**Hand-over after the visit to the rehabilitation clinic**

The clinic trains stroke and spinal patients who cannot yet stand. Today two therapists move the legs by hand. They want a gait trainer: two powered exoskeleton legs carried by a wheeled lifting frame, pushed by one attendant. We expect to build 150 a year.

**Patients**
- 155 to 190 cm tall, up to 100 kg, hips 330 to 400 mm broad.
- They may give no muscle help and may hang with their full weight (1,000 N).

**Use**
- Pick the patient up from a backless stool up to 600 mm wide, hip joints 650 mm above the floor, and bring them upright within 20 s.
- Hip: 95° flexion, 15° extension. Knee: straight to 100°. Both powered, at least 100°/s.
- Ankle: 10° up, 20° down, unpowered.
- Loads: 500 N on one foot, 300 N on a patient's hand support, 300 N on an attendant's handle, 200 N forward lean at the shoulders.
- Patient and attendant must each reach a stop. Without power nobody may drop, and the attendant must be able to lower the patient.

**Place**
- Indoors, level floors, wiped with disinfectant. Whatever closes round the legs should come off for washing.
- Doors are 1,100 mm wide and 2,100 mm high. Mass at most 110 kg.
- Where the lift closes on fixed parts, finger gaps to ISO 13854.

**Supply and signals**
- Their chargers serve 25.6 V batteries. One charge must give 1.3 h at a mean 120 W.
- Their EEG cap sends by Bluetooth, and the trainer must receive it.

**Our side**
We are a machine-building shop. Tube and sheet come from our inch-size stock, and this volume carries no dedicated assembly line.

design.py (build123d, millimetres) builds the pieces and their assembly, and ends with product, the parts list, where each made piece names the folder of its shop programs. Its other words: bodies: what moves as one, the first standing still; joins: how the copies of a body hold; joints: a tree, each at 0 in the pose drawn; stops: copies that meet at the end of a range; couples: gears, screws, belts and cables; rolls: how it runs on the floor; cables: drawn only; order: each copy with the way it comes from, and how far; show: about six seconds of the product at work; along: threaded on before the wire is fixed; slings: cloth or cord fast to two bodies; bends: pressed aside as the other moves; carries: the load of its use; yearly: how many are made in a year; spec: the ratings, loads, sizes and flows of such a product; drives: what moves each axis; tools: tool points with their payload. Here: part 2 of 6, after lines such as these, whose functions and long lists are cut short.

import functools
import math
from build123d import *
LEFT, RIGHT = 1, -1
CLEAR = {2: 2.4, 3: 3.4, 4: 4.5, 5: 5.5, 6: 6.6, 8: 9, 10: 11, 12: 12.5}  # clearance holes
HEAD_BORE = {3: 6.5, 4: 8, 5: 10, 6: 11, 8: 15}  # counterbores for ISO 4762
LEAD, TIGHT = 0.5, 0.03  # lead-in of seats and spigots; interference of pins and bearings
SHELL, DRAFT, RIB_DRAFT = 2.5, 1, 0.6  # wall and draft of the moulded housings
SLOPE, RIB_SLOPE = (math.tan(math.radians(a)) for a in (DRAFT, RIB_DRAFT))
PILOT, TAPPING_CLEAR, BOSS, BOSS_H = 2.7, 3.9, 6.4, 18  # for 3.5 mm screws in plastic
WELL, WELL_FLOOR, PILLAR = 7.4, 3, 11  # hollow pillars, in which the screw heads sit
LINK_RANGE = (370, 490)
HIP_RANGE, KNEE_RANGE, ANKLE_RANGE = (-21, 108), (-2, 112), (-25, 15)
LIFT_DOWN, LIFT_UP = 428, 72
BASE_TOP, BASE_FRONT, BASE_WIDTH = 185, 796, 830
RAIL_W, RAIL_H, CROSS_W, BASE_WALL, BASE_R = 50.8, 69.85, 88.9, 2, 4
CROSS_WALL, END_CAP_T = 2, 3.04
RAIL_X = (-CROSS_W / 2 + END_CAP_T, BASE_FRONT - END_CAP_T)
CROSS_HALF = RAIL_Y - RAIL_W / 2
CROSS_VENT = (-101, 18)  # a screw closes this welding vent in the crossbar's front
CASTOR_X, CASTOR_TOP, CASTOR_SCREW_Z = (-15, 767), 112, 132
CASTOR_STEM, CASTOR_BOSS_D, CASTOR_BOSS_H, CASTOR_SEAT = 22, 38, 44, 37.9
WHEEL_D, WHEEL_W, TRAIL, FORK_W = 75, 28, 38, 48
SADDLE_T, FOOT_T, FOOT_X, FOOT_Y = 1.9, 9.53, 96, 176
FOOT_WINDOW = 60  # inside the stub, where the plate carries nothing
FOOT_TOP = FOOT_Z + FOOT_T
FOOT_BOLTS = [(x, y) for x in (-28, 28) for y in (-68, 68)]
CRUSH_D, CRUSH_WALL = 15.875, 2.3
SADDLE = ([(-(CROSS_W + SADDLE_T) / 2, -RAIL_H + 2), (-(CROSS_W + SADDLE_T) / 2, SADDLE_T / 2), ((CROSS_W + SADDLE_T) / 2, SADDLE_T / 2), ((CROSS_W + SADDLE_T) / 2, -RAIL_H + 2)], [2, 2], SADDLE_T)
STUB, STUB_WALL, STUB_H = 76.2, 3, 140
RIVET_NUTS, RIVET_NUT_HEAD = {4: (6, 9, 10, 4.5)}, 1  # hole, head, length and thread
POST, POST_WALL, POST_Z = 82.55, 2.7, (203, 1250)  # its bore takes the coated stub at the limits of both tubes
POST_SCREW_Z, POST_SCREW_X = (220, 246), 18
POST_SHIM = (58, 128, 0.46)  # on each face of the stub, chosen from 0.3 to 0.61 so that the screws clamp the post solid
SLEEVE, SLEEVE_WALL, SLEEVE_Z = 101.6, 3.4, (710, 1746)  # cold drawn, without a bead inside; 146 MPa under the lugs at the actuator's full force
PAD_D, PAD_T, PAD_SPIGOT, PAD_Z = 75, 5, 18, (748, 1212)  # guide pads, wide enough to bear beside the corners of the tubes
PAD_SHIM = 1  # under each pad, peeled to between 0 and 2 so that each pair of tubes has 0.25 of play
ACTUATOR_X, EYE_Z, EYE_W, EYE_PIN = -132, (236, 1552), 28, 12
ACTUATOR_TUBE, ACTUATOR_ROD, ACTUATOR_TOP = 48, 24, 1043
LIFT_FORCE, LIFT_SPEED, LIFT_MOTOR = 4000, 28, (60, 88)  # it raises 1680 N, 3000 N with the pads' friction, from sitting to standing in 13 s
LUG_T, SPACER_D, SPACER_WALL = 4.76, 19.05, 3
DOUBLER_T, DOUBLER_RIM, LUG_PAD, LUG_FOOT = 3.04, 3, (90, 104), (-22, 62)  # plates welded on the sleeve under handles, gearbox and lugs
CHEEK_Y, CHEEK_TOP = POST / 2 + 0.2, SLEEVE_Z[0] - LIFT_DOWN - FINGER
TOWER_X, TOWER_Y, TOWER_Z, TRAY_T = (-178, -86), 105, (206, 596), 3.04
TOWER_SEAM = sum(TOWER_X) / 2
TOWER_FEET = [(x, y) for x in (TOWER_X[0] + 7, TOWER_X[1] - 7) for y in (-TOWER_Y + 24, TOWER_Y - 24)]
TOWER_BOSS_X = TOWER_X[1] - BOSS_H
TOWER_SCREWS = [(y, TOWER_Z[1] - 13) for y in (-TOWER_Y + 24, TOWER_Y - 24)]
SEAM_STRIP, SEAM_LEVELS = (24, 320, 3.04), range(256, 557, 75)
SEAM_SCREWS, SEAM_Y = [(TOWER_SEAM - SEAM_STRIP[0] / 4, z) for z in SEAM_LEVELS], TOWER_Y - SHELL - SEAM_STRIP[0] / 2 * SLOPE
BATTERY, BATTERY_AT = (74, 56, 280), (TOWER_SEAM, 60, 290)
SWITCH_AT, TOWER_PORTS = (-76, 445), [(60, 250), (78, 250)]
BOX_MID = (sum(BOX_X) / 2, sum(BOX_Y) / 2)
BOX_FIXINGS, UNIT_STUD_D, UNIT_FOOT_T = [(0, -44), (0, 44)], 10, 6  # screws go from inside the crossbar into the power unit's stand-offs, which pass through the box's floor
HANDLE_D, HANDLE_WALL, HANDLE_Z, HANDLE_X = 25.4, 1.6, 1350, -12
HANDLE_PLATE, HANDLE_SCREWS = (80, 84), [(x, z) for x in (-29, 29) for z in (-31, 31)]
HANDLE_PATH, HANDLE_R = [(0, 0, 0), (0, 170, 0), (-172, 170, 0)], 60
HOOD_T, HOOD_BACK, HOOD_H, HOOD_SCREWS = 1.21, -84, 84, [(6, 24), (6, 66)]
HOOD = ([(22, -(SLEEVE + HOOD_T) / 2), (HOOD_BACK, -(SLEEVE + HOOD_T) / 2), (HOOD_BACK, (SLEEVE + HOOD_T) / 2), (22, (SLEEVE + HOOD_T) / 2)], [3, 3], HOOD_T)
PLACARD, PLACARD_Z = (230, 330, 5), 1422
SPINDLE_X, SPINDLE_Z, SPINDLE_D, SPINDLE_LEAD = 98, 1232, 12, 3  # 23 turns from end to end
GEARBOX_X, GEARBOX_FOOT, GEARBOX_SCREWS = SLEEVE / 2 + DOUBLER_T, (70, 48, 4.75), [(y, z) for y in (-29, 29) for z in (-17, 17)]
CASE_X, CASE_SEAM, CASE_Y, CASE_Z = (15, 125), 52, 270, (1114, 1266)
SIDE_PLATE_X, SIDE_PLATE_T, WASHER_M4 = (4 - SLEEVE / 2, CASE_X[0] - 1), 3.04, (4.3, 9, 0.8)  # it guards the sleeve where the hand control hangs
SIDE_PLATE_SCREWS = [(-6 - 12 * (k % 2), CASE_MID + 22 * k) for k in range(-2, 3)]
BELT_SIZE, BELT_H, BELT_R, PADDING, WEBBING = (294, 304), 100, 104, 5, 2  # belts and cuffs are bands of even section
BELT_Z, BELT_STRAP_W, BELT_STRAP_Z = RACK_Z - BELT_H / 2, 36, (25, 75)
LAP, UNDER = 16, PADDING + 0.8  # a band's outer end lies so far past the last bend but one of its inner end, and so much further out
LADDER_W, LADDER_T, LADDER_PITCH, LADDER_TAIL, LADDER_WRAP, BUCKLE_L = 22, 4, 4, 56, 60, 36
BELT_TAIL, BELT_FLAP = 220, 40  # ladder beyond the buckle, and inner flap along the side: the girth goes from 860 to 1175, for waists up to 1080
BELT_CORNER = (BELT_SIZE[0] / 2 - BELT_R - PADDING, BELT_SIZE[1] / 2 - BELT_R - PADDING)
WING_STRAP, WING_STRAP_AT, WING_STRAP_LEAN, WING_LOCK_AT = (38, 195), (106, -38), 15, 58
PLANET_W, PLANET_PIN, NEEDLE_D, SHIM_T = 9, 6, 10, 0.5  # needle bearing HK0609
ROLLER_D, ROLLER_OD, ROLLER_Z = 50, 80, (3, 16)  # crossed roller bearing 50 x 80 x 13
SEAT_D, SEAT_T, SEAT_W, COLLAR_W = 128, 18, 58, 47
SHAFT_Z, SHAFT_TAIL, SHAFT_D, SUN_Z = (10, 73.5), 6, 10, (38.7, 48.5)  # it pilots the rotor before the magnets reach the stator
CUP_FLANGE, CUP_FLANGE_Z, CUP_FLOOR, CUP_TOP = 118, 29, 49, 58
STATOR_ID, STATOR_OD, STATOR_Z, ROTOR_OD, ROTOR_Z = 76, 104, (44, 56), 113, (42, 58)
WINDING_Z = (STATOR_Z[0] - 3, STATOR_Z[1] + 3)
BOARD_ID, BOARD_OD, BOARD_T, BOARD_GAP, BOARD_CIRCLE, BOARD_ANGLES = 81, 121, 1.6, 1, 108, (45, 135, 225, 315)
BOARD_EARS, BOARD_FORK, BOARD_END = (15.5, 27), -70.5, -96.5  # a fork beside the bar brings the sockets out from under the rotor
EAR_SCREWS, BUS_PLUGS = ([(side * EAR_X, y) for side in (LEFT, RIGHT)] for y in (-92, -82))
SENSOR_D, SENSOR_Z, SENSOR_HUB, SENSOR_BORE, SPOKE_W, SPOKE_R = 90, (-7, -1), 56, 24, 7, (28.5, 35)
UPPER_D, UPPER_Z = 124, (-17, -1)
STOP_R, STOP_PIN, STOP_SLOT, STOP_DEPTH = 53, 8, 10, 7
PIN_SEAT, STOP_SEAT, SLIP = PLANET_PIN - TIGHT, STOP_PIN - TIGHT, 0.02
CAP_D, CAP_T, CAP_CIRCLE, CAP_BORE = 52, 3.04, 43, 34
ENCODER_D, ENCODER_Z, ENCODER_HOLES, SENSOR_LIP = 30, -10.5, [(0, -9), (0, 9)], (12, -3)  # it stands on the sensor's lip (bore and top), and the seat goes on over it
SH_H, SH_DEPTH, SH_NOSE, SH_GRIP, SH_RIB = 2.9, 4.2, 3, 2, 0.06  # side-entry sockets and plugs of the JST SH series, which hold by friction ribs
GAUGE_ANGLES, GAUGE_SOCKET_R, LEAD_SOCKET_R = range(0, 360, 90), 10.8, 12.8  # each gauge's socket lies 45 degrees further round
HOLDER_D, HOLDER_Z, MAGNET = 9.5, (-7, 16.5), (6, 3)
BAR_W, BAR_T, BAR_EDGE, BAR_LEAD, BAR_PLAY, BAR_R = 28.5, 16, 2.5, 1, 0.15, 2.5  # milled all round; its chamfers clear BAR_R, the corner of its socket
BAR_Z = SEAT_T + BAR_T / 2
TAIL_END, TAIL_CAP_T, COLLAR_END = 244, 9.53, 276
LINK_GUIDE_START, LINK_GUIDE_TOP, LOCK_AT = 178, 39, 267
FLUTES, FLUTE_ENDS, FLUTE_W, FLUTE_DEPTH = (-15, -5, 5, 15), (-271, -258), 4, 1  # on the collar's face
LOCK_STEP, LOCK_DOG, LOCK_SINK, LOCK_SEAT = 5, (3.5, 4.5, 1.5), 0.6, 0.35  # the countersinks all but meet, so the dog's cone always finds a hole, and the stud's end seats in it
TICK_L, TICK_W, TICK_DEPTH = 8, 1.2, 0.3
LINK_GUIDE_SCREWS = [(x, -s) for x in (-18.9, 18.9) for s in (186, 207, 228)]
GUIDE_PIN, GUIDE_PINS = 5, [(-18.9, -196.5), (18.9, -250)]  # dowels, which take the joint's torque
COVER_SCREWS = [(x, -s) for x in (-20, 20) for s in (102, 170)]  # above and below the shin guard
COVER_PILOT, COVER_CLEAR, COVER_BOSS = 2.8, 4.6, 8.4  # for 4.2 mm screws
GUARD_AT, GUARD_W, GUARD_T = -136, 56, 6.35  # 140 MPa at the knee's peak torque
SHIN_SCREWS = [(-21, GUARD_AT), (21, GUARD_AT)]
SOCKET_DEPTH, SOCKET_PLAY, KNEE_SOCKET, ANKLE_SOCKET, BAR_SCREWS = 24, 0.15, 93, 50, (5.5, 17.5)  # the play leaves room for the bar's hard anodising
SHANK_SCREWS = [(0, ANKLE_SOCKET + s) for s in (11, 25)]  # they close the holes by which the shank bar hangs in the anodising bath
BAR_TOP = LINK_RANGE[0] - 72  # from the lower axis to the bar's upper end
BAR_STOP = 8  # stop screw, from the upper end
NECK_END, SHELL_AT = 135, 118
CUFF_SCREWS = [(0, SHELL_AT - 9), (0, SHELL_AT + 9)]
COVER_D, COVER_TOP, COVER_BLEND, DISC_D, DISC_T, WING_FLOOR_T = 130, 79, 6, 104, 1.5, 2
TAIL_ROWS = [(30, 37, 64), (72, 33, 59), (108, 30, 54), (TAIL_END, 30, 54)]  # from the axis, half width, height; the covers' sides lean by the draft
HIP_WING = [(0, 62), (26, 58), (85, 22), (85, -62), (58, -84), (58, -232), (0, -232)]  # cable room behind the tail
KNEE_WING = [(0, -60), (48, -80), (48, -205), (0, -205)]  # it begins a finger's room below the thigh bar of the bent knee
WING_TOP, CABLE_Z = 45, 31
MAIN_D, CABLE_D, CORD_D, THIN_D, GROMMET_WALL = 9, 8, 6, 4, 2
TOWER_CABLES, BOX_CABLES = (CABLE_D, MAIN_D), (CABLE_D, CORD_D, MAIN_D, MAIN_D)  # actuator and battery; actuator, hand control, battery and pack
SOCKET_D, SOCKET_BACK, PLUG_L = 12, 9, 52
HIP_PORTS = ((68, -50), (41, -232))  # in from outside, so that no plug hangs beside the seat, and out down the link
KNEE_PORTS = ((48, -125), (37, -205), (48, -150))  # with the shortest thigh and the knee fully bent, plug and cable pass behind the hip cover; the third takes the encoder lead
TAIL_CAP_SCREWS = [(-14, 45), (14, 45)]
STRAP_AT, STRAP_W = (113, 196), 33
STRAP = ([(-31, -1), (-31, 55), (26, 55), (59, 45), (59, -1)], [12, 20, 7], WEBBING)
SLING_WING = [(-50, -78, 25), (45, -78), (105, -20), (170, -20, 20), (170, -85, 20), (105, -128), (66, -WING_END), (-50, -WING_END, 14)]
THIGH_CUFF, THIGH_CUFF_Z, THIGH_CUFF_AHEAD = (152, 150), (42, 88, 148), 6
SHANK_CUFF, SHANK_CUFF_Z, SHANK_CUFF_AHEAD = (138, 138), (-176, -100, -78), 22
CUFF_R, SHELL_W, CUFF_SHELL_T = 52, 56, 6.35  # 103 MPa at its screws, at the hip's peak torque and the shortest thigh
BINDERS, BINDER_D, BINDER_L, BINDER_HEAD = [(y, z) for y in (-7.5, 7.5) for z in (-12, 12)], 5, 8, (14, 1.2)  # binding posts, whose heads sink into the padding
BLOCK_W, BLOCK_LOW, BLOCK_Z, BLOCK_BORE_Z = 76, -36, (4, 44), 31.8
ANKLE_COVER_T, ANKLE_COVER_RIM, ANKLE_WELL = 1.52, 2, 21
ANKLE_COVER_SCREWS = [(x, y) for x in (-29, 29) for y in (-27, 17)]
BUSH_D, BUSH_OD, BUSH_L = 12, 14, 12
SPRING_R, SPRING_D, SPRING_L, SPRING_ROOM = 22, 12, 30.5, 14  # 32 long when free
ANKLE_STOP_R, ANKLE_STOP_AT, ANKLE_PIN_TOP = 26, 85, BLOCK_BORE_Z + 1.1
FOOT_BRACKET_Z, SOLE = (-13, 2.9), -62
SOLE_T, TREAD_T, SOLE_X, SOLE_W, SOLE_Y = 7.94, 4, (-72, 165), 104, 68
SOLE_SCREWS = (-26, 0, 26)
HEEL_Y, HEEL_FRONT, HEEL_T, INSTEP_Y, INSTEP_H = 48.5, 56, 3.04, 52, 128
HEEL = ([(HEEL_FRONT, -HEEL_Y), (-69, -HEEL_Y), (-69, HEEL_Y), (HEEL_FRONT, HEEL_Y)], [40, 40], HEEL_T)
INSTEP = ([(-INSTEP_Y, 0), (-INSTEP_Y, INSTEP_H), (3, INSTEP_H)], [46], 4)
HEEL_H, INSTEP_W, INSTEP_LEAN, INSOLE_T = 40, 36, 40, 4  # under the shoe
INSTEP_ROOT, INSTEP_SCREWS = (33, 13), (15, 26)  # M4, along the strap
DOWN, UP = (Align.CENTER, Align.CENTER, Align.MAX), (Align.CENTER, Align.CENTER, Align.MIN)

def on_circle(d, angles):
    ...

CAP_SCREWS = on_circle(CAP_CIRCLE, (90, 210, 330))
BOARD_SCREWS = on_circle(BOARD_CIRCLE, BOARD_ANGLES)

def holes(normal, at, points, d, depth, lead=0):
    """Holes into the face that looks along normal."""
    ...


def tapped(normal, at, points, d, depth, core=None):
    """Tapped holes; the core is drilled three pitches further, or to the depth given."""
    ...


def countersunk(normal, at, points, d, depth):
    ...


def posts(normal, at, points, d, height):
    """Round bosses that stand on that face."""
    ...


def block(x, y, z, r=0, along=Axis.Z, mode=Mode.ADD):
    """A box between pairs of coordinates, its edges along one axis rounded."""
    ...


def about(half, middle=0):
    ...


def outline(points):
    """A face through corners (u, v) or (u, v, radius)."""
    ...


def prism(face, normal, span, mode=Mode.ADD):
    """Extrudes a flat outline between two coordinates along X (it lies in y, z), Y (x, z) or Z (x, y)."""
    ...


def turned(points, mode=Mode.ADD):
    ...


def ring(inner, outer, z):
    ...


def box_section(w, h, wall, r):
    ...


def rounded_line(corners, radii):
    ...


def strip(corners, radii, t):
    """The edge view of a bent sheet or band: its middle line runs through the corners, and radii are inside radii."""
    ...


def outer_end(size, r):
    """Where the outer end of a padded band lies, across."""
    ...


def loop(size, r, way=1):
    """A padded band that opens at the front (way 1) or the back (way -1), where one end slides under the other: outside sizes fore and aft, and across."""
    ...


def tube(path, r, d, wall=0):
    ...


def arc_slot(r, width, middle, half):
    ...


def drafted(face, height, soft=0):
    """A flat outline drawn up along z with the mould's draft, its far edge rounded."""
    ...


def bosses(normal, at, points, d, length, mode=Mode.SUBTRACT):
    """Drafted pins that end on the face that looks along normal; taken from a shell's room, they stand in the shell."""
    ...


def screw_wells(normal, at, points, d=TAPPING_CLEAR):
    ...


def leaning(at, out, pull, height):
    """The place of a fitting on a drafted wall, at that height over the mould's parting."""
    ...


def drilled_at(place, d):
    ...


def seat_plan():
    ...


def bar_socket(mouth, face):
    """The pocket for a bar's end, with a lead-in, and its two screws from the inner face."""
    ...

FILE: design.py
def make_encoder_cap():
    """A plain lid: it comes off without moving a lead."""
    with BuildPart() as cap:
        posts("+Z", UPPER_Z[0], [(0, 0)], CAP_D, CAP_T)
        countersunk("-Z", UPPER_Z[0], CAP_SCREWS, 3, CAP_T)
    return cap.part


MAGNET_HOLDER = [(4, HOLDER_Z[0] + MAGNET[1]), (MAGNET[0] + 0.05, HOLDER_Z[0] + MAGNET[1]), (MAGNET[0] + 0.05, HOLDER_Z[0], 0.3), (HOLDER_D, HOLDER_Z[0], 0.3), (HOLDER_D, HOLDER_Z[1], 0.3),
                 (SHAFT_TAIL + 0.04, HOLDER_Z[1], 0.3), (SHAFT_TAIL + 0.04, SHAFT_Z[0]), (4, SHAFT_Z[0])]


def make_magnet_holder():
    with BuildPart() as holder:
        turned(MAGNET_HOLDER)
    return holder.part


def board_plan():
    inner, outer = BOARD_EARS
    half = [(outer, -BOARD_ID / 2), (outer, BOARD_END, 2), (inner, BOARD_END, 2), (inner, BOARD_FORK, 1.2)]
    with BuildSketch() as plan:
        Circle(BOARD_OD / 2)
        add(outline(half + [(-x, *rest) for x, *rest in half[::-1]]))
        fillet(plan.vertices().filter_by(lambda v: abs(abs(v.X) - outer) < 0.01 and v.Y > BOARD_FORK), 2)
        Circle(BOARD_ID / 2, mode=Mode.SUBTRACT)
    return plan.face()


def make_drive_board():
    with BuildPart() as board:
        extrude(board_plan(), amount=BOARD_T)
        holes("+Z", BOARD_T, BOARD_SCREWS + EAR_SCREWS, 3.2, BOARD_T)
    return board.part


def make_thermal_pad():
    with BuildPart() as pad:
        turned(ring(BOARD_ID + 1, CUP_FLANGE - 1, (0, BOARD_GAP)))
        holes("+Z", BOARD_GAP, BOARD_SCREWS, 12, BOARD_GAP)
    return pad.part


def make_stator():
    with BuildPart() as stator:
        turned(ring(STATOR_ID, STATOR_OD, STATOR_Z))
        with PolarLocations(STATOR_OD / 2, 36):
            Box(16, 1.6, 4 * STATOR_Z[1], mode=Mode.SUBTRACT)
        turned([(*corner, 1.5) for corner in ring(STATOR_ID + 7, STATOR_OD - 4, WINDING_Z)])
    return stator.part


def make_rotor_ring():
    with BuildPart() as rotor:
        turned(ring(STATOR_OD + 1, ROTOR_OD, ROTOR_Z))
    return rotor.part


ROLLER_PITCH, ROLLER_SIZE = 64.3, 4.9


def make_roller_ring(outer):
    """The row of crossed rollers is drawn as one ridge on the inner ring."""
    width = ROLLER_Z[1] - ROLLER_Z[0]
    p, h, c = ROLLER_PITCH, ROLLER_SIZE * 0.707, width / 2
    d, gap = (ROLLER_OD, 0.5) if outer else (ROLLER_D, -0.5)
    track = [(p + gap, c + h), (p + gap + 2 * h, c), (p + gap, c - h)] if outer else [(p + gap, c + h), (p, c + h), (p + 2 * h, c), (p, c - h), (p + gap, c - h)]
    with BuildPart() as race:
        turned([(p + gap, 0), (d, 0, 0.65), (d, width, 0.65), (p + gap, width), *track])
        turned(ring(ROLLER_OD - 0.8, ROLLER_OD + 0.8, about(0.26, c)), Mode.SUBTRACT)  # seam of the split ring
    return race.part


def make_ball_ring(size, outer):
    bore, d, width = size
    split = bore + 0.32 * (d - bore)
    with BuildPart() as race:
        turned([(split + 0.1, 0), (d, 0, 0.3), (d, width, 0.3), (split + 0.1, width)] if outer else [(bore, 0, 0.3), (split, 0), (split, width), (bore, width, 0.3)])
    return race.part


def make_needle_bearing():
    with BuildPart() as bearing:
        turned([(PLANET_PIN + 0.02, 0), (NEEDLE_D, 0, 0.4), (NEEDLE_D, PLANET_W, 0.4), (PLANET_PIN + 0.02, PLANET_W)])
    return bearing.part


def encoder_socket(angle, r):
    """The mouth of a socket on the encoder's outer face; it looks along +x, toward the rim."""
    return Rot(0, 0, angle) * Pos(r, 0, ENCODER_Z - SH_H / 2)


GAUGE_SOCKETS, LEAD_SOCKET = [encoder_socket(a + 45, GAUGE_SOCKET_R) for a in GAUGE_ANGLES], encoder_socket(0, LEAD_SOCKET_R)
BEHIND = (Align.MAX, Align.CENTER, Align.CENTER)


def make_encoder():
    """Its chip faces the magnet, and its five sockets face the cap."""
    with BuildPart() as encoder:
        posts("+Z", ENCODER_Z, [(0, 0)], ENCODER_D, BOARD_T)
        block(about(2.5), about(2.5), (ENCODER_Z, ENCODER_Z + BOARD_T + 1))
        posts("+Z", ENCODER_Z, ENCODER_HOLES, 4.5, SENSOR_Z[0] - ENCODER_Z)
        holes("-Z", ENCODER_Z, ENCODER_HOLES, CLEAR[2], SENSOR_Z[0] - ENCODER_Z)
        for places, pins in ((GAUGE_SOCKETS, 3), ([LEAD_SOCKET], 4)):
            with Locations(*places):
                Box(SH_DEPTH, pins + 2, SH_H, align=BEHIND)
                Box(SH_NOSE, pins + 1, SH_H - 1, align=BEHIND, mode=Mode.SUBTRACT)
    return encoder.part


def make_small_plug(pins):
    with BuildPart() as housing:
        Box(SH_NOSE, pins + 1 + SH_RIB, SH_H - 1, align=BEHIND)
        block((0, SH_GRIP), about((pins + 1) / 2), about(SH_H / 2 - 0.1))
    return housing.part


def make_limit_head():
    with BuildPart() as head:
        turned([(0, 0.5), (6, 0.5, 0.3), (6, SEAT_T), (8, SEAT_T), (8, SEAT_T + 2), (0, SEAT_T + 2)])
    return head.part


def make_slab(x, y, z, r=0):
    with BuildPart() as slab:
        block(about(x / 2), about(y / 2), (0, z), r)
    return slab.part


def make_ring(inner, outer, length):
    with BuildPart() as washer:
        turned(ring(inner, outer, (0, length)))
    return washer.part


# ================================================================ links, covers, ankle and foot
def make_link_guide():
    with BuildPart() as guide:
        block(about(COLLAR_W / 2), (-COLLAR_END, -LINK_GUIDE_START), (SEAT_T, LINK_GUIDE_TOP), 3)
        block(about((BAR_W + BAR_PLAY) / 2), (-COLLAR_END, -LINK_GUIDE_START), (SEAT_T, SEAT_T + BAR_T + BAR_PLAY), mode=Mode.SUBTRACT)
        holes("+Z", LINK_GUIDE_TOP, LINK_GUIDE_SCREWS, CLEAR[4], LINK_GUIDE_TOP - SEAT_T)
        holes("-Z", SEAT_T, GUIDE_PINS, GUIDE_PIN + SLIP, 8, 0.3)
        holes("-Z", SEAT_T, GUIDE_PINS, GUIDE_PIN - 0.2, 11)
        holes("+X", COLLAR_W / 2, [(-LOCK_AT, BAR_Z)], 5, COLLAR_W)  # length lock, left or right
        with BuildSketch(Plane.XY.offset(LINK_GUIDE_TOP)):
            for x in FLUTES:
                SlotCenterPoint((x, sum(FLUTE_ENDS) / 2), (x, FLUTE_ENDS[1]), FLUTE_W)
        extrude(amount=-FLUTE_DEPTH, mode=Mode.SUBTRACT)
    return guide.part


def bar_ticks(socket):
    """Where the scale's ticks lie above the lower axis: each shows at the collar's edge at a length in steps of 5."""
    return [length - COLLAR_END for length in range(LINK_RANGE[0] + LOCK_STEP, LINK_RANGE[1] + 1, LOCK_STEP) if length - COLLAR_END > socket]


LOCK_HOLES = [(length - LOCK_AT, BAR_Z) for length in range(LINK_RANGE[0], LINK_RANGE[1] + 1, LOCK_STEP)]


def make_bar(socket):
    """A telescopic bar, drawn about the axis of the joint below it."""
    low = socket - SOCKET_DEPTH
    with BuildPart() as bar:
        block(about(BAR_W / 2), (low, BAR_TOP), about(BAR_T / 2, BAR_Z))
        nose = bar.part.chamfer(BAR_LEAD, None, bar.faces().sort_by(Axis.Y)[0].edges())
        chamfer(bar.edges().filter_by(Axis.Y), BAR_EDGE)
        add(nose, mode=Mode.INTERSECT)
        holes("-Z", SEAT_T, [(0, low + s) for s in BAR_SCREWS], 6, BAR_T)
        holes("-Z", SEAT_T, [(0, BAR_TOP - BAR_STOP)], 5, BAR_T)
        for normal, side in (("+X", 1), ("-X", -1)):
            holes(normal, side * BAR_W / 2, LOCK_HOLES, LOCK_DOG[0] + 0.2, LOCK_DOG[1] + 1, LOCK_SINK)
        with BuildSketch(Plane.XY.offset(SEAT_T + BAR_T)):
            with Locations(*[(0, y) for y in bar_ticks(socket)]):
                SlotCenterToCenter(TICK_L, TICK_W)
        extrude(amount=-TICK_DEPTH, mode=Mode.SUBTRACT)
    return bar.part


def make_thigh_bar():
    return make_bar(KNEE_SOCKET)


def make_shank_bar():
    with BuildPart() as bar:
        add(make_bar(ANKLE_SOCKET))
        tapped("+Z", SEAT_T + BAR_T, SHANK_SCREWS, 4, 8)
    return bar.part


def tail_body(inset):
    sections = []
    for s, half, high in TAIL_ROWS:
        foot, top, end = half - inset + SEAT_T * SLOPE, half - inset - (high - inset - SEAT_T) * SLOPE, s == TAIL_END
        edge = outline([(-foot, 0), (foot, 0), (top, high - inset, 12 - inset), (-top, high - inset, 12 - inset)])
        sections.append((Plane(origin=(0, end * (inset - SEAT_T * SLOPE) - s, 0), x_dir=(1, 0, 0), z_dir=(0, -1, end * SLOPE)) * edge).outer_wire())
    return Solid.make_loft(sections, ruled=True)


def wing_plan(corners):
    return outline([(*p, 9) if p[0] else p for p in corners])


def wing_body(corners, inset):
    plan = Face(wing_plan(corners).outer_wire().offset_2d(SLOPE - inset, Kind.INTERSECTION))
    wing = drafted(Pos(0, 0, SEAT_T - 1) * plan, WING_TOP - inset - SEAT_T + 1)
    return wing.fillet(6 - inset, [e for e in wing.edges().group_by(Axis.Z)[-1] if e.center().X > inset + 2])


def cover_body(hip, inset):
    """The left cover as a solid: a barrel over the motor that blends into a tail over the bar, and a lower wing behind for the cables."""
    r, top = COVER_D / 2 - inset, COVER_TOP - inset - DISC_T * (inset > 0)
    with BuildPart() as body:
        revolve(Plane.XZ * outline([(0, 0), (r + SEAT_T * SLOPE, 0), (r - (top - SEAT_T) * SLOPE, top, 9 - inset), (0, top)]), axis=Axis.Z)
        add(tail_body(inset))
        neck = body.edges().filter_by(lambda e: 1 < e.center().Z < top - 9 and e.center().Y < -r / 2 and abs(math.hypot(e.center().X, e.center().Y) - r) < 2)
        fillet(neck, COVER_BLEND + inset)
        add(wing_body(HIP_WING if hip else KNEE_WING, inset))
    return body.part


def guide_notch():
    half, top = COLLAR_W / 2 + 0.4, LINK_GUIDE_TOP + 0.4
    with BuildPart() as notch:
        prism(outline([(-half - top * SLOPE, 0), (half + top * SLOPE, 0), (half, top), (-half, top)]), "Y", (-TAIL_END - 5, -TAIL_END + 5))
    return notch.part


@functools.cache
def cover_moulding(hip):
    with BuildPart() as room:
        add(cover_body(hip, SHELL))
        bosses("-Z", SEAT_T - 1, COVER_SCREWS, COVER_BOSS, COVER_TOP)
    with BuildPart() as cover:
        add(cover_body(hip, 0))
        add(room.part, mode=Mode.SUBTRACT)
        block(about(200), about(400), (-1, SEAT_T), mode=Mode.SUBTRACT)
        add(guide_notch(), mode=Mode.SUBTRACT)
        holes("+Z", COVER_TOP, [(0, 0)], DISC_D + 0.8, DISC_T)
        bosses("+Z", TAIL_ROWS[-1][2] - SHELL - 1, COVER_SCREWS, COVER_PILOT, TAIL_ROWS[-1][2] - SEAT_T)
    return cover.part


TAIL_FACE = Pos(0, -TAIL_END, SEAT_T) * Rot(90 - DRAFT, 0, 0) * Pos(0, -SEAT_T, 0)


def cover_ports(hip, side=LEFT):
    """The socket, the outlet, and at the knee the way in of the encoder's lead."""
    ports = [leaning((side * x, y, CABLE_Z), (0, -1, 0) if k == 1 else (side, 0, 0), (0, 0, 1), CABLE_Z - SEAT_T) for k, (x, y) in enumerate(HIP_PORTS if hip else KNEE_PORTS)]
    return [Pos(side * HIP_PORTS[0][0], HIP_PORTS[0][1], WING_TOP), *ports[1:]] if hip else ports  # the hip's socket is in the wing's outer face


def grommet_hole(cable_d):
    return cable_d + 2 * GROMMET_WALL


def joint_cover(hip):
    with BuildPart() as cover:
        add(cover_moulding(hip))
        for place, d in zip(cover_ports(hip), (SOCKET_D + 0.4, grommet_hole(CABLE_D if hip else THIN_D), grommet_hole(THIN_D))):
            drilled_at(place, d)
        for p in TAIL_CAP_SCREWS:
            drilled_at(TAIL_FACE * Pos(*p), CLEAR[5])
    return cover.part


def make_wing_floor(corners):
    """Closes the cable room where it overhangs the link seat."""
    with BuildPart() as floor:
        prism(wing_plan(corners), "Z", (0, WING_FLOOR_T))
        prism(Face(seat_plan().outer_wire().offset_2d(0.4)), "Z", (0, WING_FLOOR_T), Mode.SUBTRACT)
        block(about(100), (44, 100), (0, WING_FLOOR_T), mode=Mode.SUBTRACT)
    return floor.part


def make_hip_wing_floor():
    return make_wing_floor(HIP_WING)


def make_knee_wing_floor():
    return make_wing_floor(KNEE_WING)


def mirrored(shape, plane):
    with BuildPart() as other:
        add(mirror(shape, about=plane, mode=Mode.PRIVATE))
    return other.part


def make_left_hip_cover():
    return joint_cover(True)


def make_right_hip_cover():
    return mirrored(joint_cover(True), Plane.YZ)


def make_left_knee_cover():
    return joint_cover(False)


def make_right_knee_cover():
    return mirrored(joint_cover(False), Plane.YZ)


def make_face_disc():
    with BuildPart() as disc:
        Cylinder(DISC_D / 2, DISC_T, align=UP)
    return disc.part


def make_tail_cap():
    half, high, notch = TAIL_ROWS[-1][1] + 2, TAIL_ROWS[-1][2] + 1, COLLAR_W / 2 + 0.4
    with BuildPart() as cap:
        prism(outline([(-half, 4, 2), (-notch, 4), (-notch, LINK_GUIDE_TOP + 0.4), (notch, LINK_GUIDE_TOP + 0.4), (notch, 4), (half, 4, 2), (half, high, 13), (-half, high, 13)]), "Z", (0, TAIL_CAP_T))
        holes("+Z", TAIL_CAP_T, TAIL_CAP_SCREWS, CLEAR[5], TAIL_CAP_T)
    return cap.part


def ankle_plan():
    half = BLOCK_W / 2
    return outline([(-half, BLOCK_LOW, 6), (half, BLOCK_LOW, 6), (half, 22, 8), (20, ANKLE_SOCKET, 3), (-20, ANKLE_SOCKET, 3), (-half, 22, 8)])


def make_ankle_cover():
    with BuildPart() as cover:
        with BuildSketch():
            add(ankle_plan())
            offset(amount=-ANKLE_COVER_RIM)
            Circle(ANKLE_WELL / 2, mode=Mode.SUBTRACT)
        extrude(amount=ANKLE_COVER_T)
        holes("+Z", ANKLE_COVER_T, ANKLE_COVER_SCREWS, CLEAR[3], ANKLE_COVER_T)
    return cover.part


def make_ankle_block():
    swing = (ANKLE_RANGE[1] - ANKLE_RANGE[0]) / 2
    with BuildPart() as ankle:
        prism(ankle_plan(), "Z", BLOCK_Z)
        holes("-Z", BLOCK_Z[0], [(0, 0)], BUSH_OD - TIGHT, BLOCK_Z[1], LEAD)
        holes("+Z", BLOCK_Z[1], [(0, 0)], ANKLE_WELL, BLOCK_Z[1] - BLOCK_BORE_Z)
        tapped("+Z", BLOCK_Z[1], ANKLE_COVER_SCREWS, 3, 7)
        with BuildSketch(Plane.XY.offset(BLOCK_Z[0])):  # room for the two springs
            with Locations((0, -SPRING_R)):
                SlotOverall(2 * SPRING_L + STOP_PIN, SPRING_ROOM)
        extrude(amount=SPRING_D + 0.6, mode=Mode.SUBTRACT)
        for side in (LEFT, RIGHT):  # stop slots, one for each leg
            prism(arc_slot(ANKLE_STOP_R, STOP_PIN + 0.4, 90 + side * ANKLE_STOP_AT, swing - 0.4), "Z", (BLOCK_Z[0], BLOCK_Z[0] + 8), Mode.SUBTRACT)
        bar_socket(ANKLE_SOCKET, BLOCK_Z[0])
    return ankle.part


def ankle_stop(side):
    return on_circle(2 * ANKLE_STOP_R, [90 - side * (ANKLE_STOP_AT - sum(ANKLE_RANGE) / 2)])[0]


def make_foot_bracket():
    half, (low, high) = BLOCK_W / 2, FOOT_BRACKET_Z
    with BuildPart() as bracket:
        prism(outline([(-half, SOLE), (half, SOLE), (half, 2, 14), (18, 22, 10), (-18, 22, 10), (-half, 2, 14)]), "Z", FOOT_BRACKET_Z)
        holes("-Z", low, [(0, 0)], BUSH_D - TIGHT, high - low, LEAD)
        holes("+Z", high, [(0, -SPRING_R), ankle_stop(LEFT), ankle_stop(RIGHT)], STOP_SEAT, high - low, LEAD)
        tapped("-Y", SOLE, [(x, (low + high) / 2) for x in SOLE_SCREWS], 6, 14)
    return bracket.part


ANKLE_PIN = [(0, FOOT_BRACKET_Z[0] - 1.5), (BUSH_D + 3, FOOT_BRACKET_Z[0] - 1.5, 0.8), (BUSH_D + 3, FOOT_BRACKET_Z[0]), (BUSH_D, FOOT_BRACKET_Z[0]), (BUSH_D, ANKLE_PIN_TOP, LEAD), (0, ANKLE_PIN_TOP)]


def make_ankle_pin():
    """Pressed through the foot bracket, so that its full section bears the overhung foot."""
    with BuildPart() as pin:
        turned(ANKLE_PIN)
        tapped("+Z", ANKLE_PIN_TOP, [(0, 0)], 6, 11)
    return pin.part


def make_ankle_spring():
    with BuildPart() as spring:
        revolve(Plane.XZ * outline([(0, 0), (SPRING_D / 2, 0), (SPRING_D / 2, SPRING_L, SPRING_D / 2 - 0.5), (0, SPRING_L)]), axis=Axis.Z)
    return spring.part


def sole_outline(inset=0):
    half, heel, toe = SOLE_W / 2 - inset, SOLE_X[0] + inset, SOLE_X[1] - inset
    return outline([(heel, -half, 44 - inset), (toe, -half, 40 - inset), (toe, half, 40 - inset), (heel, half, 44 - inset)])


def sole_holes(side):
    return [(x, side * (SOLE_Y + sum(FOOT_BRACKET_Z) / 2)) for x in SOLE_SCREWS]


def make_foot_plate():
    """Flat, so that it serves either foot."""
    with BuildPart() as plate:
        prism(sole_outline(), "Z", (0, SOLE_T))
        block(about(BLOCK_W / 2), (0, SOLE_Y + FOOT_BRACKET_Z[1] + 1), (0, SOLE_T), 4)
        holes("+Z", SOLE_T, sole_holes(LEFT), CLEAR[6], SOLE_T)
    return plate.part


def make_tread():
    with BuildPart() as tread:
        prism(sole_outline(1), "Z", (0, TREAD_T))
    return tread.part


def make_sensor_insole():
    with BuildPart() as insole:
        prism(sole_outline(7), "Z", (0, INSOLE_T))
    return insole.part


def make_band(band, width):
    with BuildPart() as piece:
        prism(strip(*band), "Z", (0, width))
    return piece.part


INSTEP_FRAME = Pos(INSTEP_ROOT[0], 0, INSTEP_ROOT[1]) * Rot(0, INSTEP_LEAN, 0)
HEEL_SCREWS = [(p.X, p.Z) for p in ((INSTEP_FRAME * Pos(0, 0, s)).position for s in INSTEP_SCREWS)]


def make_heel_cup():
    with BuildPart() as cup:
        prism(strip(*HEEL), "Z", (0, HEEL_H))
        holes("+Y", INSTEP_Y, HEEL_SCREWS, 4, 2 * INSTEP_Y)  # tapped, so that the instep strap comes off for washing
        block((SOLE_X[0], SOLE_X[0] + 8), about(THIN_D), (0, THIN_D + 2), mode=Mode.SUBTRACT)  # way for the insole's lead
    return cup.part


def make_instep_strap():
    with BuildPart() as strap:
        prism(strip(*INSTEP), "Z", (0, INSTEP_W))
        holes("+X", SOLE_W, [(s, INSTEP_W / 2) for s in INSTEP_SCREWS], CLEAR[4], 2 * SOLE_W)
    return strap.part


def make_link_strap():
    return make_band(STRAP, STRAP_W)


def make_sling_wing():
    """It pads the inside of the thigh link, and ties the seat pad forward to it."""
    with BuildPart() as wing:
        prism(outline(SLING_WING), "Z", about(PADDING / 2))
    return wing.part


def make_wing_strap():
    """Drawn through its ladder lock, it gathers the wing and so tightens the seat pad; its tail hangs free."""
    with BuildPart() as strap:
        block(about(WING_STRAP[0] / 2), (-WING_STRAP[1], 0), (0, WEBBING), 3)
    return strap.part


def make_ladder_lock():
    # the webbing is drawn straight through it
    half = WING_STRAP[0] / 2 + 0.5
    with BuildPart() as lock:
        block(about(half + 3.5), about(15), (0, 6), 3)
        block(about(half), about(15), (0, WEBBING), mode=Mode.SUBTRACT)
        for y in about(6):
            block(about(half), about(3.5, y), (0, 6), mode=Mode.SUBTRACT)
    return lock.part


THIGH_BAND, SHANK_BAND = loop(THIGH_CUFF, CUFF_R), loop(SHANK_CUFF, CUFF_R, -1)


def make_thigh_cuff():
    """Narrower behind, so that the knee can bend."""
    low, step, high = THIGH_CUFF_Z
    with BuildPart() as cuff:
        prism(strip(*THIGH_BAND), "Z", (low, high))
        prism(outline([(-100, low), (12, low), (-12, step), (-100, step)]), "Y", about(100), Mode.SUBTRACT)
        holes("+Y", THIGH_CUFF[1] / 2, [(-THIGH_CUFF_AHEAD, z) for _, z in CUFF_SCREWS], 12, THIGH_CUFF[1])  # the screw heads sink into the padding
        holes("-X", -THIGH_CUFF[0] / 2, [(y, SHELL_AT + z) for y, z in BINDERS], CLEAR[5], PADDING)
    return cuff.part


def make_shank_cuff():
    low, step, high = SHANK_CUFF_Z
    with BuildPart() as cuff:
        prism(strip(*SHANK_BAND), "Z", (low, high))
        prism(outline([(-100, high), (6, high), (-6, step), (-100, step)]), "Y", about(100), Mode.SUBTRACT)
        holes("+Y", SHANK_CUFF[1] / 2, [(SHIN_SCREWS[1][0] - SHANK_CUFF_AHEAD, GUARD_AT)], 10.5, SHANK_CUFF[1])  # the key's way to the guard's front screw
        holes("+X", SHANK_CUFF[0] / 2, [(y, GUARD_AT + z) for y, z in BINDERS], CLEAR[5], PADDING)
    return cuff.part


def shell_band(size, start, way, reach, t):
    """A strip that hugs a cuff from its outer side round to the front (way 1) or the back (way -1)."""
    x, y = (size[0] + t) / 2, (size[1] + t) / 2
    return ([(start, y), (way * x, y), (way * x, reach)], [CUFF_R + PADDING], t)


THIGH_SHELL = shell_band(THIGH_CUFF, COLLAR_W / 2 - THIGH_CUFF_AHEAD, -1, -18, CUFF_SHELL_T)
SHIN_GUARD = shell_band(SHANK_CUFF, -SHANK_CUFF_AHEAD - SEAT_W / 2 - 2, 1, -34, GUARD_T)


def make_thigh_shell():
    with BuildPart() as shell:
        prism(strip(*THIGH_SHELL), "Z", about(SHELL_W / 2))
        holes("+Y", THIGH_CUFF[1] / 2 + CUFF_SHELL_T, [(-THIGH_CUFF_AHEAD, z - SHELL_AT) for _, z in CUFF_SCREWS], CLEAR[5], CUFF_SHELL_T)
        holes("+X", -THIGH_CUFF[0] / 2, BINDERS, CLEAR[5], CUFF_SHELL_T)
    return shell.part


def make_shin_guard():
    with BuildPart() as guard:
        prism(strip(*SHIN_GUARD), "Z", about(GUARD_W / 2))
        holes("+Y", SHANK_CUFF[1] / 2 + GUARD_T, [(x - SHANK_CUFF_AHEAD, 0) for x, _ in SHIN_SCREWS], CLEAR[5], GUARD_T)
        holes("-X", SHANK_CUFF[0] / 2, BINDERS, CLEAR[5], GUARD_T)
        block(about(10, SHANK_CUFF[0] / 2), (-26, 4), about(3), 2.9, Axis.X, Mode.SUBTRACT)  # vent
    return guard.part


def make_binding_post():
    with BuildPart() as post:
        turned([(0, 0), (BINDER_HEAD[0], 0, LEAD), BINDER_HEAD, (BINDER_D, BINDER_HEAD[1]), (BINDER_D, BINDER_HEAD[1] + BINDER_L), (4, BINDER_HEAD[1] + BINDER_L), (4, 0.8), (0, 0.8)])
    return post.part


def make_buckle():
    """A ratchet buckle, closed: a frame with two sewing flanges, and the lever whose pawl stands on the ladder strap."""
    half = LADDER_W / 2 + 0.3
    with BuildPart() as buckle:
        block((0, BUCKLE_L), about(BELT_STRAP_W / 2), (0, 2), 4)
        prism(outline([(2, 0), (BUCKLE_L - 2, 0), (BUCKLE_L - 8, 13, 4), (5, 13, 4)]), "Y", about(half + 2.4))
        block((0, BUCKLE_L), about(half), (0, 14), mode=Mode.SUBTRACT)
        prism(outline([(8, LADDER_T), (12, LADDER_T), (14, 8), (26, 8), (44, 12), (44, 14.5), (25, 11), (8, 11)]), "Y", about(half + 1))
    return buckle.part


def ladder_band(r):
    """A ladder strap lies round the bend of a band's inner end, and climbs onto the outer end, into the buckle."""
    wrap, low = math.radians(LADDER_WRAP), LADDER_T / 2 - UNDER
    back = (r + LADDER_T / 2) * math.tan(wrap / 2)
    root = (-LAP - back - (back + 3) * math.cos(wrap), low - (back + 3) * math.sin(wrap))
    return ([root, (-LAP - back, low), (3 - LAP, low), (-2.5, LADDER_T / 2), (LADDER_TAIL, LADDER_T / 2)], [r, 2, 2], LADDER_T)

def belt_ladder_band():
    """Its long tail follows the belt strap round the next bend."""
    r, flat = BELT_R + PADDING + WEBBING, BELT_CORNER[1] - outer_end(BELT_SIZE, BELT_R)
    corners, radii, t = ladder_band(r)
    wrap = (BELT_TAIL - flat - 3) / (r + t / 2)
    back = (r + t / 2) * math.tan(wrap / 2)
    return ([*corners[:-1], (flat + back, t / 2), (flat + back + (back + 3) * math.cos(wrap), t / 2 - (back + 3) * math.sin(wrap))], [*radii, r], t)


def make_ladder(band, screws=(), root=30):
    """The toothed strap of a ratchet buckle; its plain root is sewn or screwed on."""
    line = rounded_line(*band[:2])
    with BuildSketch() as edge:
        add(strip(*band))
        for s in range(root, int(line.length) - 4, LADDER_PITCH):
            at, along = line.position_at(s / line.length), line.tangent_at(s / line.length)
            with Locations(Plane(origin=at, x_dir=along, z_dir=(0, 0, 1))):
                add(outline([(-1.4, LADDER_T / 2 - 1), (1.4, LADDER_T / 2 + 0.4), (-1.4, LADDER_T / 2 + 0.4)]), mode=Mode.SUBTRACT)
    with BuildPart() as ladder:
        prism(edge.face(), "Z", about(LADDER_W / 2))
        if screws:
            holes("-X", -SOLE_W, [(s, 0) for s in screws], CLEAR[4], SOLE_W)
    return ladder.part


# ================================================================ base
def make_rail():
    with BuildPart() as rail:
        prism(box_section(RAIL_W, RAIL_H, BASE_WALL, BASE_R), "X", RAIL_X)
        holes("-Z", -RAIL_H / 2, [(x, 0) for x in CASTOR_X], CASTOR_BOSS_D, BASE_WALL)
        holes("+Y", RAIL_W / 2, [(x, CASTOR_SCREW_Z - BASE_TOP + RAIL_H / 2) for x in CASTOR_X], 13, RAIL_W)
    return rail.part


def make_crossbar():
    with BuildPart() as bar:
        prism(box_section(CROSS_W, RAIL_H, CROSS_WALL, BASE_R), "Y", about(CROSS_HALF))
        holes("+Z", RAIL_H / 2, FOOT_BOLTS, 16, RAIL_H)
        for normal, z, d in (("+Z", RAIL_H / 2, CLEAR[5]), ("-Z", -RAIL_H / 2, HEAD_BORE[6])):
            holes(normal, z, [(BOX_MID[0] + x, BOX_MID[1] + y) for x, y in BOX_FIXINGS], d, CROSS_WALL)
        holes("+X", CROSS_W / 2, [CROSS_VENT], RIVET_NUTS[4][0], CROSS_WALL)
    return bar.part


def make_rail_cap():
    return make_slab(RAIL_W, RAIL_H, END_CAP_T, BASE_R)


CASTOR_BOSS = [(CASTOR_STEM + 0.1, 0, 1), (CASTOR_SEAT, 0, LEAD), (CASTOR_SEAT, CASTOR_BOSS_H, 1), (CASTOR_STEM + 0.1, CASTOR_BOSS_H, LEAD)]


def make_castor_boss():
    with BuildPart() as boss:
        turned(CASTOR_BOSS)
        holes("+Y", CASTOR_BOSS_D / 2, [(0, CASTOR_SCREW_Z - CASTOR_TOP)], 8, CASTOR_BOSS_D)
    return boss.part


def make_crush_tube():
    return make_ring(CRUSH_D - 2 * CRUSH_WALL, CRUSH_D, RAIL_H)


def make_saddle():
    with BuildPart() as saddle:
        prism(strip(*SADDLE), "Z", about(FOOT_Y / 2))
        holes("+Y", SADDLE_T, FOOT_BOLTS, CLEAR[10], SADDLE_T)
    return saddle.part


def make_castor_stem():
    with BuildPart() as stem:
        turned([(0, CASTOR_TOP - 22), (26, CASTOR_TOP - 22), (26, CASTOR_TOP - 17), (16, CASTOR_TOP - 17), (16, CASTOR_TOP - 4), (44, CASTOR_TOP - 4), (44, CASTOR_TOP),
                (CASTOR_STEM, CASTOR_TOP), (CASTOR_STEM, CASTOR_TOP + 40, 1.5), (0, CASTOR_TOP + 40)])
    return stem.part


def make_castor_fork():
    top, axle = CASTOR_TOP - 4, WHEEL_D / 2
    with BuildPart() as fork:
        prism(outline([(26, top), (26, 66, 30), (-TRAIL + 4, axle - 24, 16), (-TRAIL - 20, axle - 2, 14), (-TRAIL - 6, 80, 12), (-74, 84, 5), (-74, top - 4, 6), (-30, top)]), "Y", about(FORK_W / 2))
        prism(outline([(24, -FORK_W / 2, 23), (24, FORK_W / 2, 23), (-56, FORK_W / 2 - 1), (-76, 17), (-76, -17), (-56, -FORK_W / 2 + 1)]), "Z", (0, top), Mode.INTERSECT)
        holes("+Y", WHEEL_W / 2 + 0.3, [(-TRAIL, axle)], WHEEL_D + 7, WHEEL_W + 0.6)
        posts("+Y", -WHEEL_W / 2 - 1, [(-TRAIL, axle)], 10, WHEEL_W + 2)
        for side in (LEFT, RIGHT):  # the seam of the pedal housing's cap
            block((-76, 0), about(1, side * FORK_W / 2), about(0.4, top - 7), mode=Mode.SUBTRACT)
        turned([(0, CASTOR_TOP - 22.2), (26.4, CASTOR_TOP - 22.2), (26.4, CASTOR_TOP - 16.9), (16.1, CASTOR_TOP - 16.9), (16.1, top), (0, top)], Mode.SUBTRACT)
    return fork.part


def make_castor_pedal(lean):
    with BuildPart() as pedal:
        tip = (-74 - 32 * math.cos(math.radians(lean)), 32 * math.sin(math.radians(lean)))
        prism(outline([(-74, -4.5), (-74, 4.5), (tip[0], tip[1] + 4, 3), (tip[0], tip[1] - 4, 3)]), "Y", about(8))
    return pedal.part


def make_castor_wheel():
    with BuildPart() as wheel:
        turned([(10.1, -WHEEL_W / 2), (WHEEL_D - 8, -WHEEL_W / 2, 1.5), (WHEEL_D - 8, WHEEL_W / 2, 1.5), (10.1, WHEEL_W / 2)])
    return wheel.part


def make_castor_tyre():
    with BuildPart() as tyre:
        revolve(Plane.XZ * outline([(WHEEL_D / 2 - 4, -12), (WHEEL_D / 2, -12, 3.5), (WHEEL_D / 2, 12, 3.5), (WHEEL_D / 2 - 4, 12)]), axis=Axis.Z)
    return tyre.part


# ================================================================ column
def make_column_foot():
    with BuildPart() as foot:
        block(about(FOOT_X / 2), about(FOOT_Y / 2), (0, FOOT_T), 4)
        block(about(FOOT_WINDOW / 2), about(FOOT_WINDOW / 2), (0, FOOT_T), 8, mode=Mode.SUBTRACT)
        holes("+Z", FOOT_T, FOOT_BOLTS, CLEAR[10], FOOT_T)
    return foot.part


POST_SIDE_SCREWS = [(x, z) for x in (-POST_SCREW_X, POST_SCREW_X) for z in POST_SCREW_Z]
POST_FRONT_SCREWS = [(0, z) for z in POST_SCREW_Z]


def make_stub():
    with BuildPart() as stub:
        prism(box_section(STUB, STUB, STUB_WALL, 8), "Z", (FOOT_TOP, FOOT_TOP + STUB_H))
        holes("+Y", STUB / 2, POST_SIDE_SCREWS, CLEAR[8], STUB)
        holes("+X", STUB / 2, POST_FRONT_SCREWS, CLEAR[8], STUB_WALL)
    return stub.part


def make_post_shim():
    width, height, t = POST_SHIM
    with BuildPart() as shim:
        block(about(width / 2), (POST_Z[0], POST_Z[0] + height), (0, t), 3)
        holes("+Z", t, POST_SIDE_SCREWS + POST_FRONT_SCREWS, CLEAR[10], t)
    return shim.part


def make_post():
    with BuildPart() as post:
        prism(box_section(POST, POST, POST_WALL, 4), "Z", POST_Z)
        holes("+Y", POST / 2, POST_SIDE_SCREWS, CLEAR[8], POST)
        holes("+X", POST / 2, POST_FRONT_SCREWS, CLEAR[8], POST_WALL)
        for normal in ("+X", "+Y"):
            holes(normal, POST / 2, [(0, PAD_Z[1])], PAD_SPIGOT, POST)
    return post.part


def make_cheek():
    tray = TOWER_Z[0]
    with BuildPart() as cheek:
        prism(outline([(-2, FOOT_TOP), (-2, CHEEK_TOP, 5), (ACTUATOR_X - 20, EYE_Z[0] + 16, 12), (ACTUATOR_X - 20, tray), (-FOOT_X / 2, tray), (-FOOT_X / 2, FOOT_TOP)]), "Z", (0, LUG_T))
        holes("+Z", LUG_T, [(-POST_SCREW_X, z) for z in POST_SCREW_Z], CLEAR[8], LUG_T)
        holes("+Z", LUG_T, [(ACTUATOR_X, EYE_Z[0])], EYE_PIN + 0.3, LUG_T)
    return cheek.part


def make_tray():
    with BuildPart() as tray:
        block(TOWER_X, about(TOWER_Y), (0, TRAY_T), 16)
        holes("+Z", TRAY_T, TOWER_FEET, TAPPING_CLEAR, TRAY_T)
    return tray.part


def make_eye_spacer():
    return make_ring(SPACER_D - 2 * SPACER_WALL, SPACER_D, CHEEK_Y - EYE_W / 2 - 0.1)


PAD_REACH = SLEEVE_WALL + PAD_SHIM
GUIDE_PAD = [(0, -PAD_REACH), (PAD_SPIGOT + 0.1, -PAD_REACH, LEAD), (PAD_SPIGOT + 0.1, 0), (PAD_D, 0), (PAD_D, PAD_T, 1.5), (0, PAD_T)]


def make_guide_pad():
    with BuildPart() as pad:
        turned(GUIDE_PAD)
    return pad.part


SLEEVE_HANDLE_SCREWS = [(x, HANDLE_Z + z) for x, z in HANDLE_SCREWS]
SLEEVE_HOOD_SCREWS = [(x, SLEEVE_Z[1] - HOOD_H + z) for x, z in HOOD_SCREWS]
SLEEVE_GEARBOX_SCREWS = [(y, SPINDLE_Z + z) for y, z in GEARBOX_SCREWS]


def make_sleeve():
    with BuildPart() as sleeve:
        prism(box_section(SLEEVE, SLEEVE, SLEEVE_WALL, 4), "Z", SLEEVE_Z)
        for normal in ("+X", "+Y"):
            holes(normal, SLEEVE / 2, [(0, PAD_Z[0])], PAD_SPIGOT, SLEEVE)
        holes("+Y", SLEEVE / 2, SLEEVE_HANDLE_SCREWS, 5, SLEEVE)
        holes("+Y", SLEEVE / 2, SIDE_PLATE_SCREWS, 4, SLEEVE)
        holes("+Y", SLEEVE / 2, SLEEVE_HOOD_SCREWS, CLEAR[5], SLEEVE)
        holes("+X", SLEEVE / 2, SLEEVE_GEARBOX_SCREWS, 5, SLEEVE_WALL)
    return sleeve.part


def make_side_plate():
    with BuildPart() as plate:
        block(SIDE_PLATE_X, CASE_Z, about(SIDE_PLATE_T / 2), 2)
        holes("+Z", SIDE_PLATE_T / 2, SIDE_PLATE_SCREWS, CLEAR[4], SIDE_PLATE_T)
    return plate.part


def doubler(size, screws):
    """Welded on the sleeve and tapped with it, so that each screw has a diameter of thread."""
    with BuildPart() as plate:
        block(about(size[0] / 2 + DOUBLER_RIM), about(size[1] / 2 + DOUBLER_RIM), (0, DOUBLER_T), 8)
        block(about(size[0] / 4), about(size[1] / 4), (0, DOUBLER_T), 6, mode=Mode.SUBTRACT)
        holes("+Z", DOUBLER_T, screws, 5, DOUBLER_T)
    return plate.part


def make_handle_pad():
    return doubler(HANDLE_PLATE, HANDLE_SCREWS)


def make_gearbox_pad():
    return doubler(GEARBOX_FOOT, GEARBOX_SCREWS)


def make_lug_pad():
    """Spreads the actuator's moment to the sleeve's corners."""
    return make_slab(*LUG_PAD, LUG_T, 6)


def make_lug():
    with BuildPart() as lug:
        back = -SLEEVE / 2 - LUG_T - ACTUATOR_X
        prism(outline([(back, LUG_FOOT[0]), (back, LUG_FOOT[1]), (back - 21, 48), (-16, 12, 12), (-16, -16, 12)]), "Z", (0, LUG_T))
        holes("+Z", LUG_T, [(0, 0)], EYE_PIN + 0.3, LUG_T)
    return lug.part


def make_sleeve_plug():
    """Ribbed end plug for square tube."""
    inner = SLEEVE / 2 - SLEEVE_WALL
    with BuildPart() as plug:
        block(about(SLEEVE / 2), about(SLEEVE / 2), (0, 4), 4)
        block(about(inner), about(inner), (-12, 0), 2)
        block(about(inner - 3), about(inner - 3), (-12, 0), 2, mode=Mode.SUBTRACT)
    return plug.part


def make_hood():
    with BuildPart() as hood:
        prism(strip(*HOOD), "Z", (0, HOOD_H))
        prism(outline([(-100, -1), (HOOD_BACK + 12, -1), (22, 12, 14), (22, HOOD_H, 10), (-100, HOOD_H)]), "Y", about(SLEEVE), Mode.INTERSECT)
        holes("+Y", SLEEVE, HOOD_SCREWS, CLEAR[5], 2 * SLEEVE)
    return hood.part


def make_placard():
    return make_slab(*PLACARD, 2)


def make_handle():
    with BuildPart() as handle:
        tube(HANDLE_PATH, HANDLE_R, HANDLE_D, HANDLE_WALL)
    return handle.part


def make_handle_plate():
    with BuildPart() as plate:
        block(about(HANDLE_PLATE[0] / 2), about(HANDLE_PLATE[1] / 2), (0, LUG_T), 6)
        holes("+Z", LUG_T, HANDLE_SCREWS, CLEAR[5], LUG_T)
    return plate.part


def make_tube_plug(d, wall):
    with BuildPart() as plug:
        revolve(Plane.XZ * outline([(0, -12), (d / 2 - wall - 1, -12), (d / 2 - wall + 0.04, -10), (d / 2 - wall + 0.04, 0), (d / 2, 0), (d / 2, 5, 4), (0, 5)]), axis=Axis.Z)
    return plug.part


def actuator_eye(z, way):
    prism(outline([(-14, z + way * 22), (-14, z - way * 14, 13.9), (14, z - way * 14, 13.9), (14, z + way * 22)]), "Y", about(EYE_W / 2))
    holes("+Y", EYE_W / 2, [(0, z)], EYE_PIN + 0.1, EYE_W)


PISTON_Z = ACTUATOR_TOP - 30 - LIFT_UP  # top of the nut that drives the rod


def make_actuator_body():
    low = EYE_Z[0] + 50
    with BuildPart() as body:
        block(about(36), (-88, 28), (low, low + 56), 24)  # gearbox
        block(about(20), about(20), (EYE_Z[0] + 20, low), 8)
        posts("+Z", low + 56, [(0, -56)], *LIFT_MOTOR)
        turned([(0, low + 56), (ACTUATOR_TUBE, low + 56), (ACTUATOR_TUBE, ACTUATOR_TOP - 34), (ACTUATOR_TUBE + 6, ACTUATOR_TOP - 34), (ACTUATOR_TUBE + 6, ACTUATOR_TOP, 2), (0, ACTUATOR_TOP)])
        holes("+Z", ACTUATOR_TOP, [(0, 0)], ACTUATOR_ROD + 0.2, 31)
        holes("+Z", ACTUATOR_TOP - 30, [(0, 0)], 36.2, LIFT_UP + LIFT_DOWN + 40)
        actuator_eye(EYE_Z[0], 1)
    return body.part


def make_actuator_rod():
    with BuildPart() as rod:
        turned([(0, PISTON_Z - 40), (36, PISTON_Z - 40), (36, PISTON_Z), (ACTUATOR_ROD, PISTON_Z), (ACTUATOR_ROD, EYE_Z[1] - 38), (0, EYE_Z[1] - 38)])
    return rod.part


def make_actuator_head():
    """Its fluted ring is turned by hand to let the patient down without power."""
    with BuildPart() as head:
        turned([(0, EYE_Z[1] - 38), (42, EYE_Z[1] - 38, 2), (42, EYE_Z[1] - 21, 2), (0, EYE_Z[1] - 21)])
        holes("+Z", EYE_Z[1] - 21, on_circle(45, range(0, 360, 30)), 6, 17)
        actuator_eye(EYE_Z[1], -1)
    return head.part


def tower_body(front, inset):
    """Half of the tall housing as a solid, which runs on below its open foot and past the seam."""
    way, deep = (1 if front else -1), (TOWER_X[1] - TOWER_X[0]) / 2 - inset
    half, narrow = TOWER_Y - inset + SLOPE, TOWER_Y - inset - deep * SLOPE
    plan = outline([(TOWER_SEAM - way, -half), (TOWER_SEAM + way * deep, -narrow, 16 - inset), (TOWER_SEAM + way * deep, narrow, 16 - inset), (TOWER_SEAM - way, half)])
    body = Solid.extrude(Pos(0, 0, TOWER_Z[0] - 30) * plan, (0, 0, 500)).split(Plane(origin=(TOWER_SEAM, 0, TOWER_Z[1] - inset), z_dir=(way * SLOPE, 0, 1)), Keep.BOTTOM)
    return body.fillet(5 - inset, [e for e in body.faces().sort_by(Axis.Z)[-1].edges() if way * (e.center().X - TOWER_SEAM) > 0])


def tower_notch(front):
    """The actuator's way through the roof."""
    way = 1 if front else -1
    with BuildPart() as notch:
        prism(outline([(TOWER_SEAM - way, -30), (TOWER_SEAM + way * 30, -29, 22), (TOWER_SEAM + way * 30, 29, 22), (TOWER_SEAM - way, 30)]), "Z", about(6, TOWER_Z[1]))
    return notch.part


@functools.cache
def tower_moulding(front):
    """Ribs hold the battery all round; four feet stand on the tray."""
    (x, y, z), way = BATTERY_AT, (1 if front else -1)
    wall, inner = TOWER_X[front], y - BATTERY[1] / 2
    rib = lambda level: outline([(TOWER_SEAM - way, level + 0.6), (wall, level), (wall, level + 2.6), (TOWER_SEAM - way, level + 2)])
    with BuildPart() as ribs:
        for level in (z - 2.6, z + 70, z + BATTERY[2] - 50, z + BATTERY[2]):
            prism(rib(level), "Y", (inner - 3, TOWER_Y))
        for level in (z + 70, z + BATTERY[2] - 50):
            block(about(BATTERY[0] / 2 + 0.3, x), about(BATTERY[1] / 2 + 0.3, y), (level, level + 3), mode=Mode.SUBTRACT)
        block(about(SEAM_STRIP[0] / 2 + 0.5, TOWER_SEAM), (SEAM_Y - SEAM_STRIP[2] - 0.5, TOWER_Y), TOWER_Z, mode=Mode.SUBTRACT)
        for _, across in TOWER_FEET[:2]:  # each screw bites into a stack of three ribs
            for level in (TOWER_Z[0] + 5 * k for k in range(3)):
                prism(outline([(wall, level - 0.1), (wall - way * 11, level), (wall - way * 11, level + 2.3), (wall, level + 2.45)]), "Y", about(4, across))
    with BuildPart() as room:
        add(tower_body(front, SHELL))
        add(ribs.part, mode=Mode.SUBTRACT)
    with BuildPart() as shell:
        add(tower_body(front, 0))
        add(room.part, mode=Mode.SUBTRACT)
        block(sorted((TOWER_SEAM, wall + way)), about(200), (TOWER_Z[0], 700), mode=Mode.INTERSECT)
        add(tower_notch(front), mode=Mode.SUBTRACT)
        if front:
            bosses("-X", TOWER_BOSS_X, TOWER_SCREWS, BOSS, BOSS_H - 1, Mode.ADD)
            holes("-X", TOWER_BOSS_X, TOWER_SCREWS, PILOT, BOSS_H - SHELL)
            holes("+X", wall, [SWITCH_AT], 22.4, SHELL + 1)
            for port, d in zip(TOWER_PORTS, TOWER_CABLES):
                holes("+X", wall, [port], grommet_hole(d), SHELL + 1)
            block(about(6, wall), about(CHEEK_Y + LUG_T + 1), (TOWER_Z[0], CHEEK_TOP + 4), mode=Mode.SUBTRACT)
        else:
            bosses("+X", TOWER_BOSS_X, TOWER_SCREWS, PILLAR, TOWER_BOSS_X - wall - 1, Mode.ADD)
            screw_wells("+X", TOWER_BOSS_X, TOWER_SCREWS)
    return shell.part


def tower_shell(front):
    with BuildPart() as shell:
        add(tower_moulding(front))
        holes("-Z", TOWER_Z[0], TOWER_FEET, PILOT, 14)
        if not front:
            for normal, side in (("+Y", LEFT), ("-Y", RIGHT)):
                holes(normal, side * TOWER_Y, SEAM_SCREWS, CLEAR[3], SHELL + 1)
    return shell.part
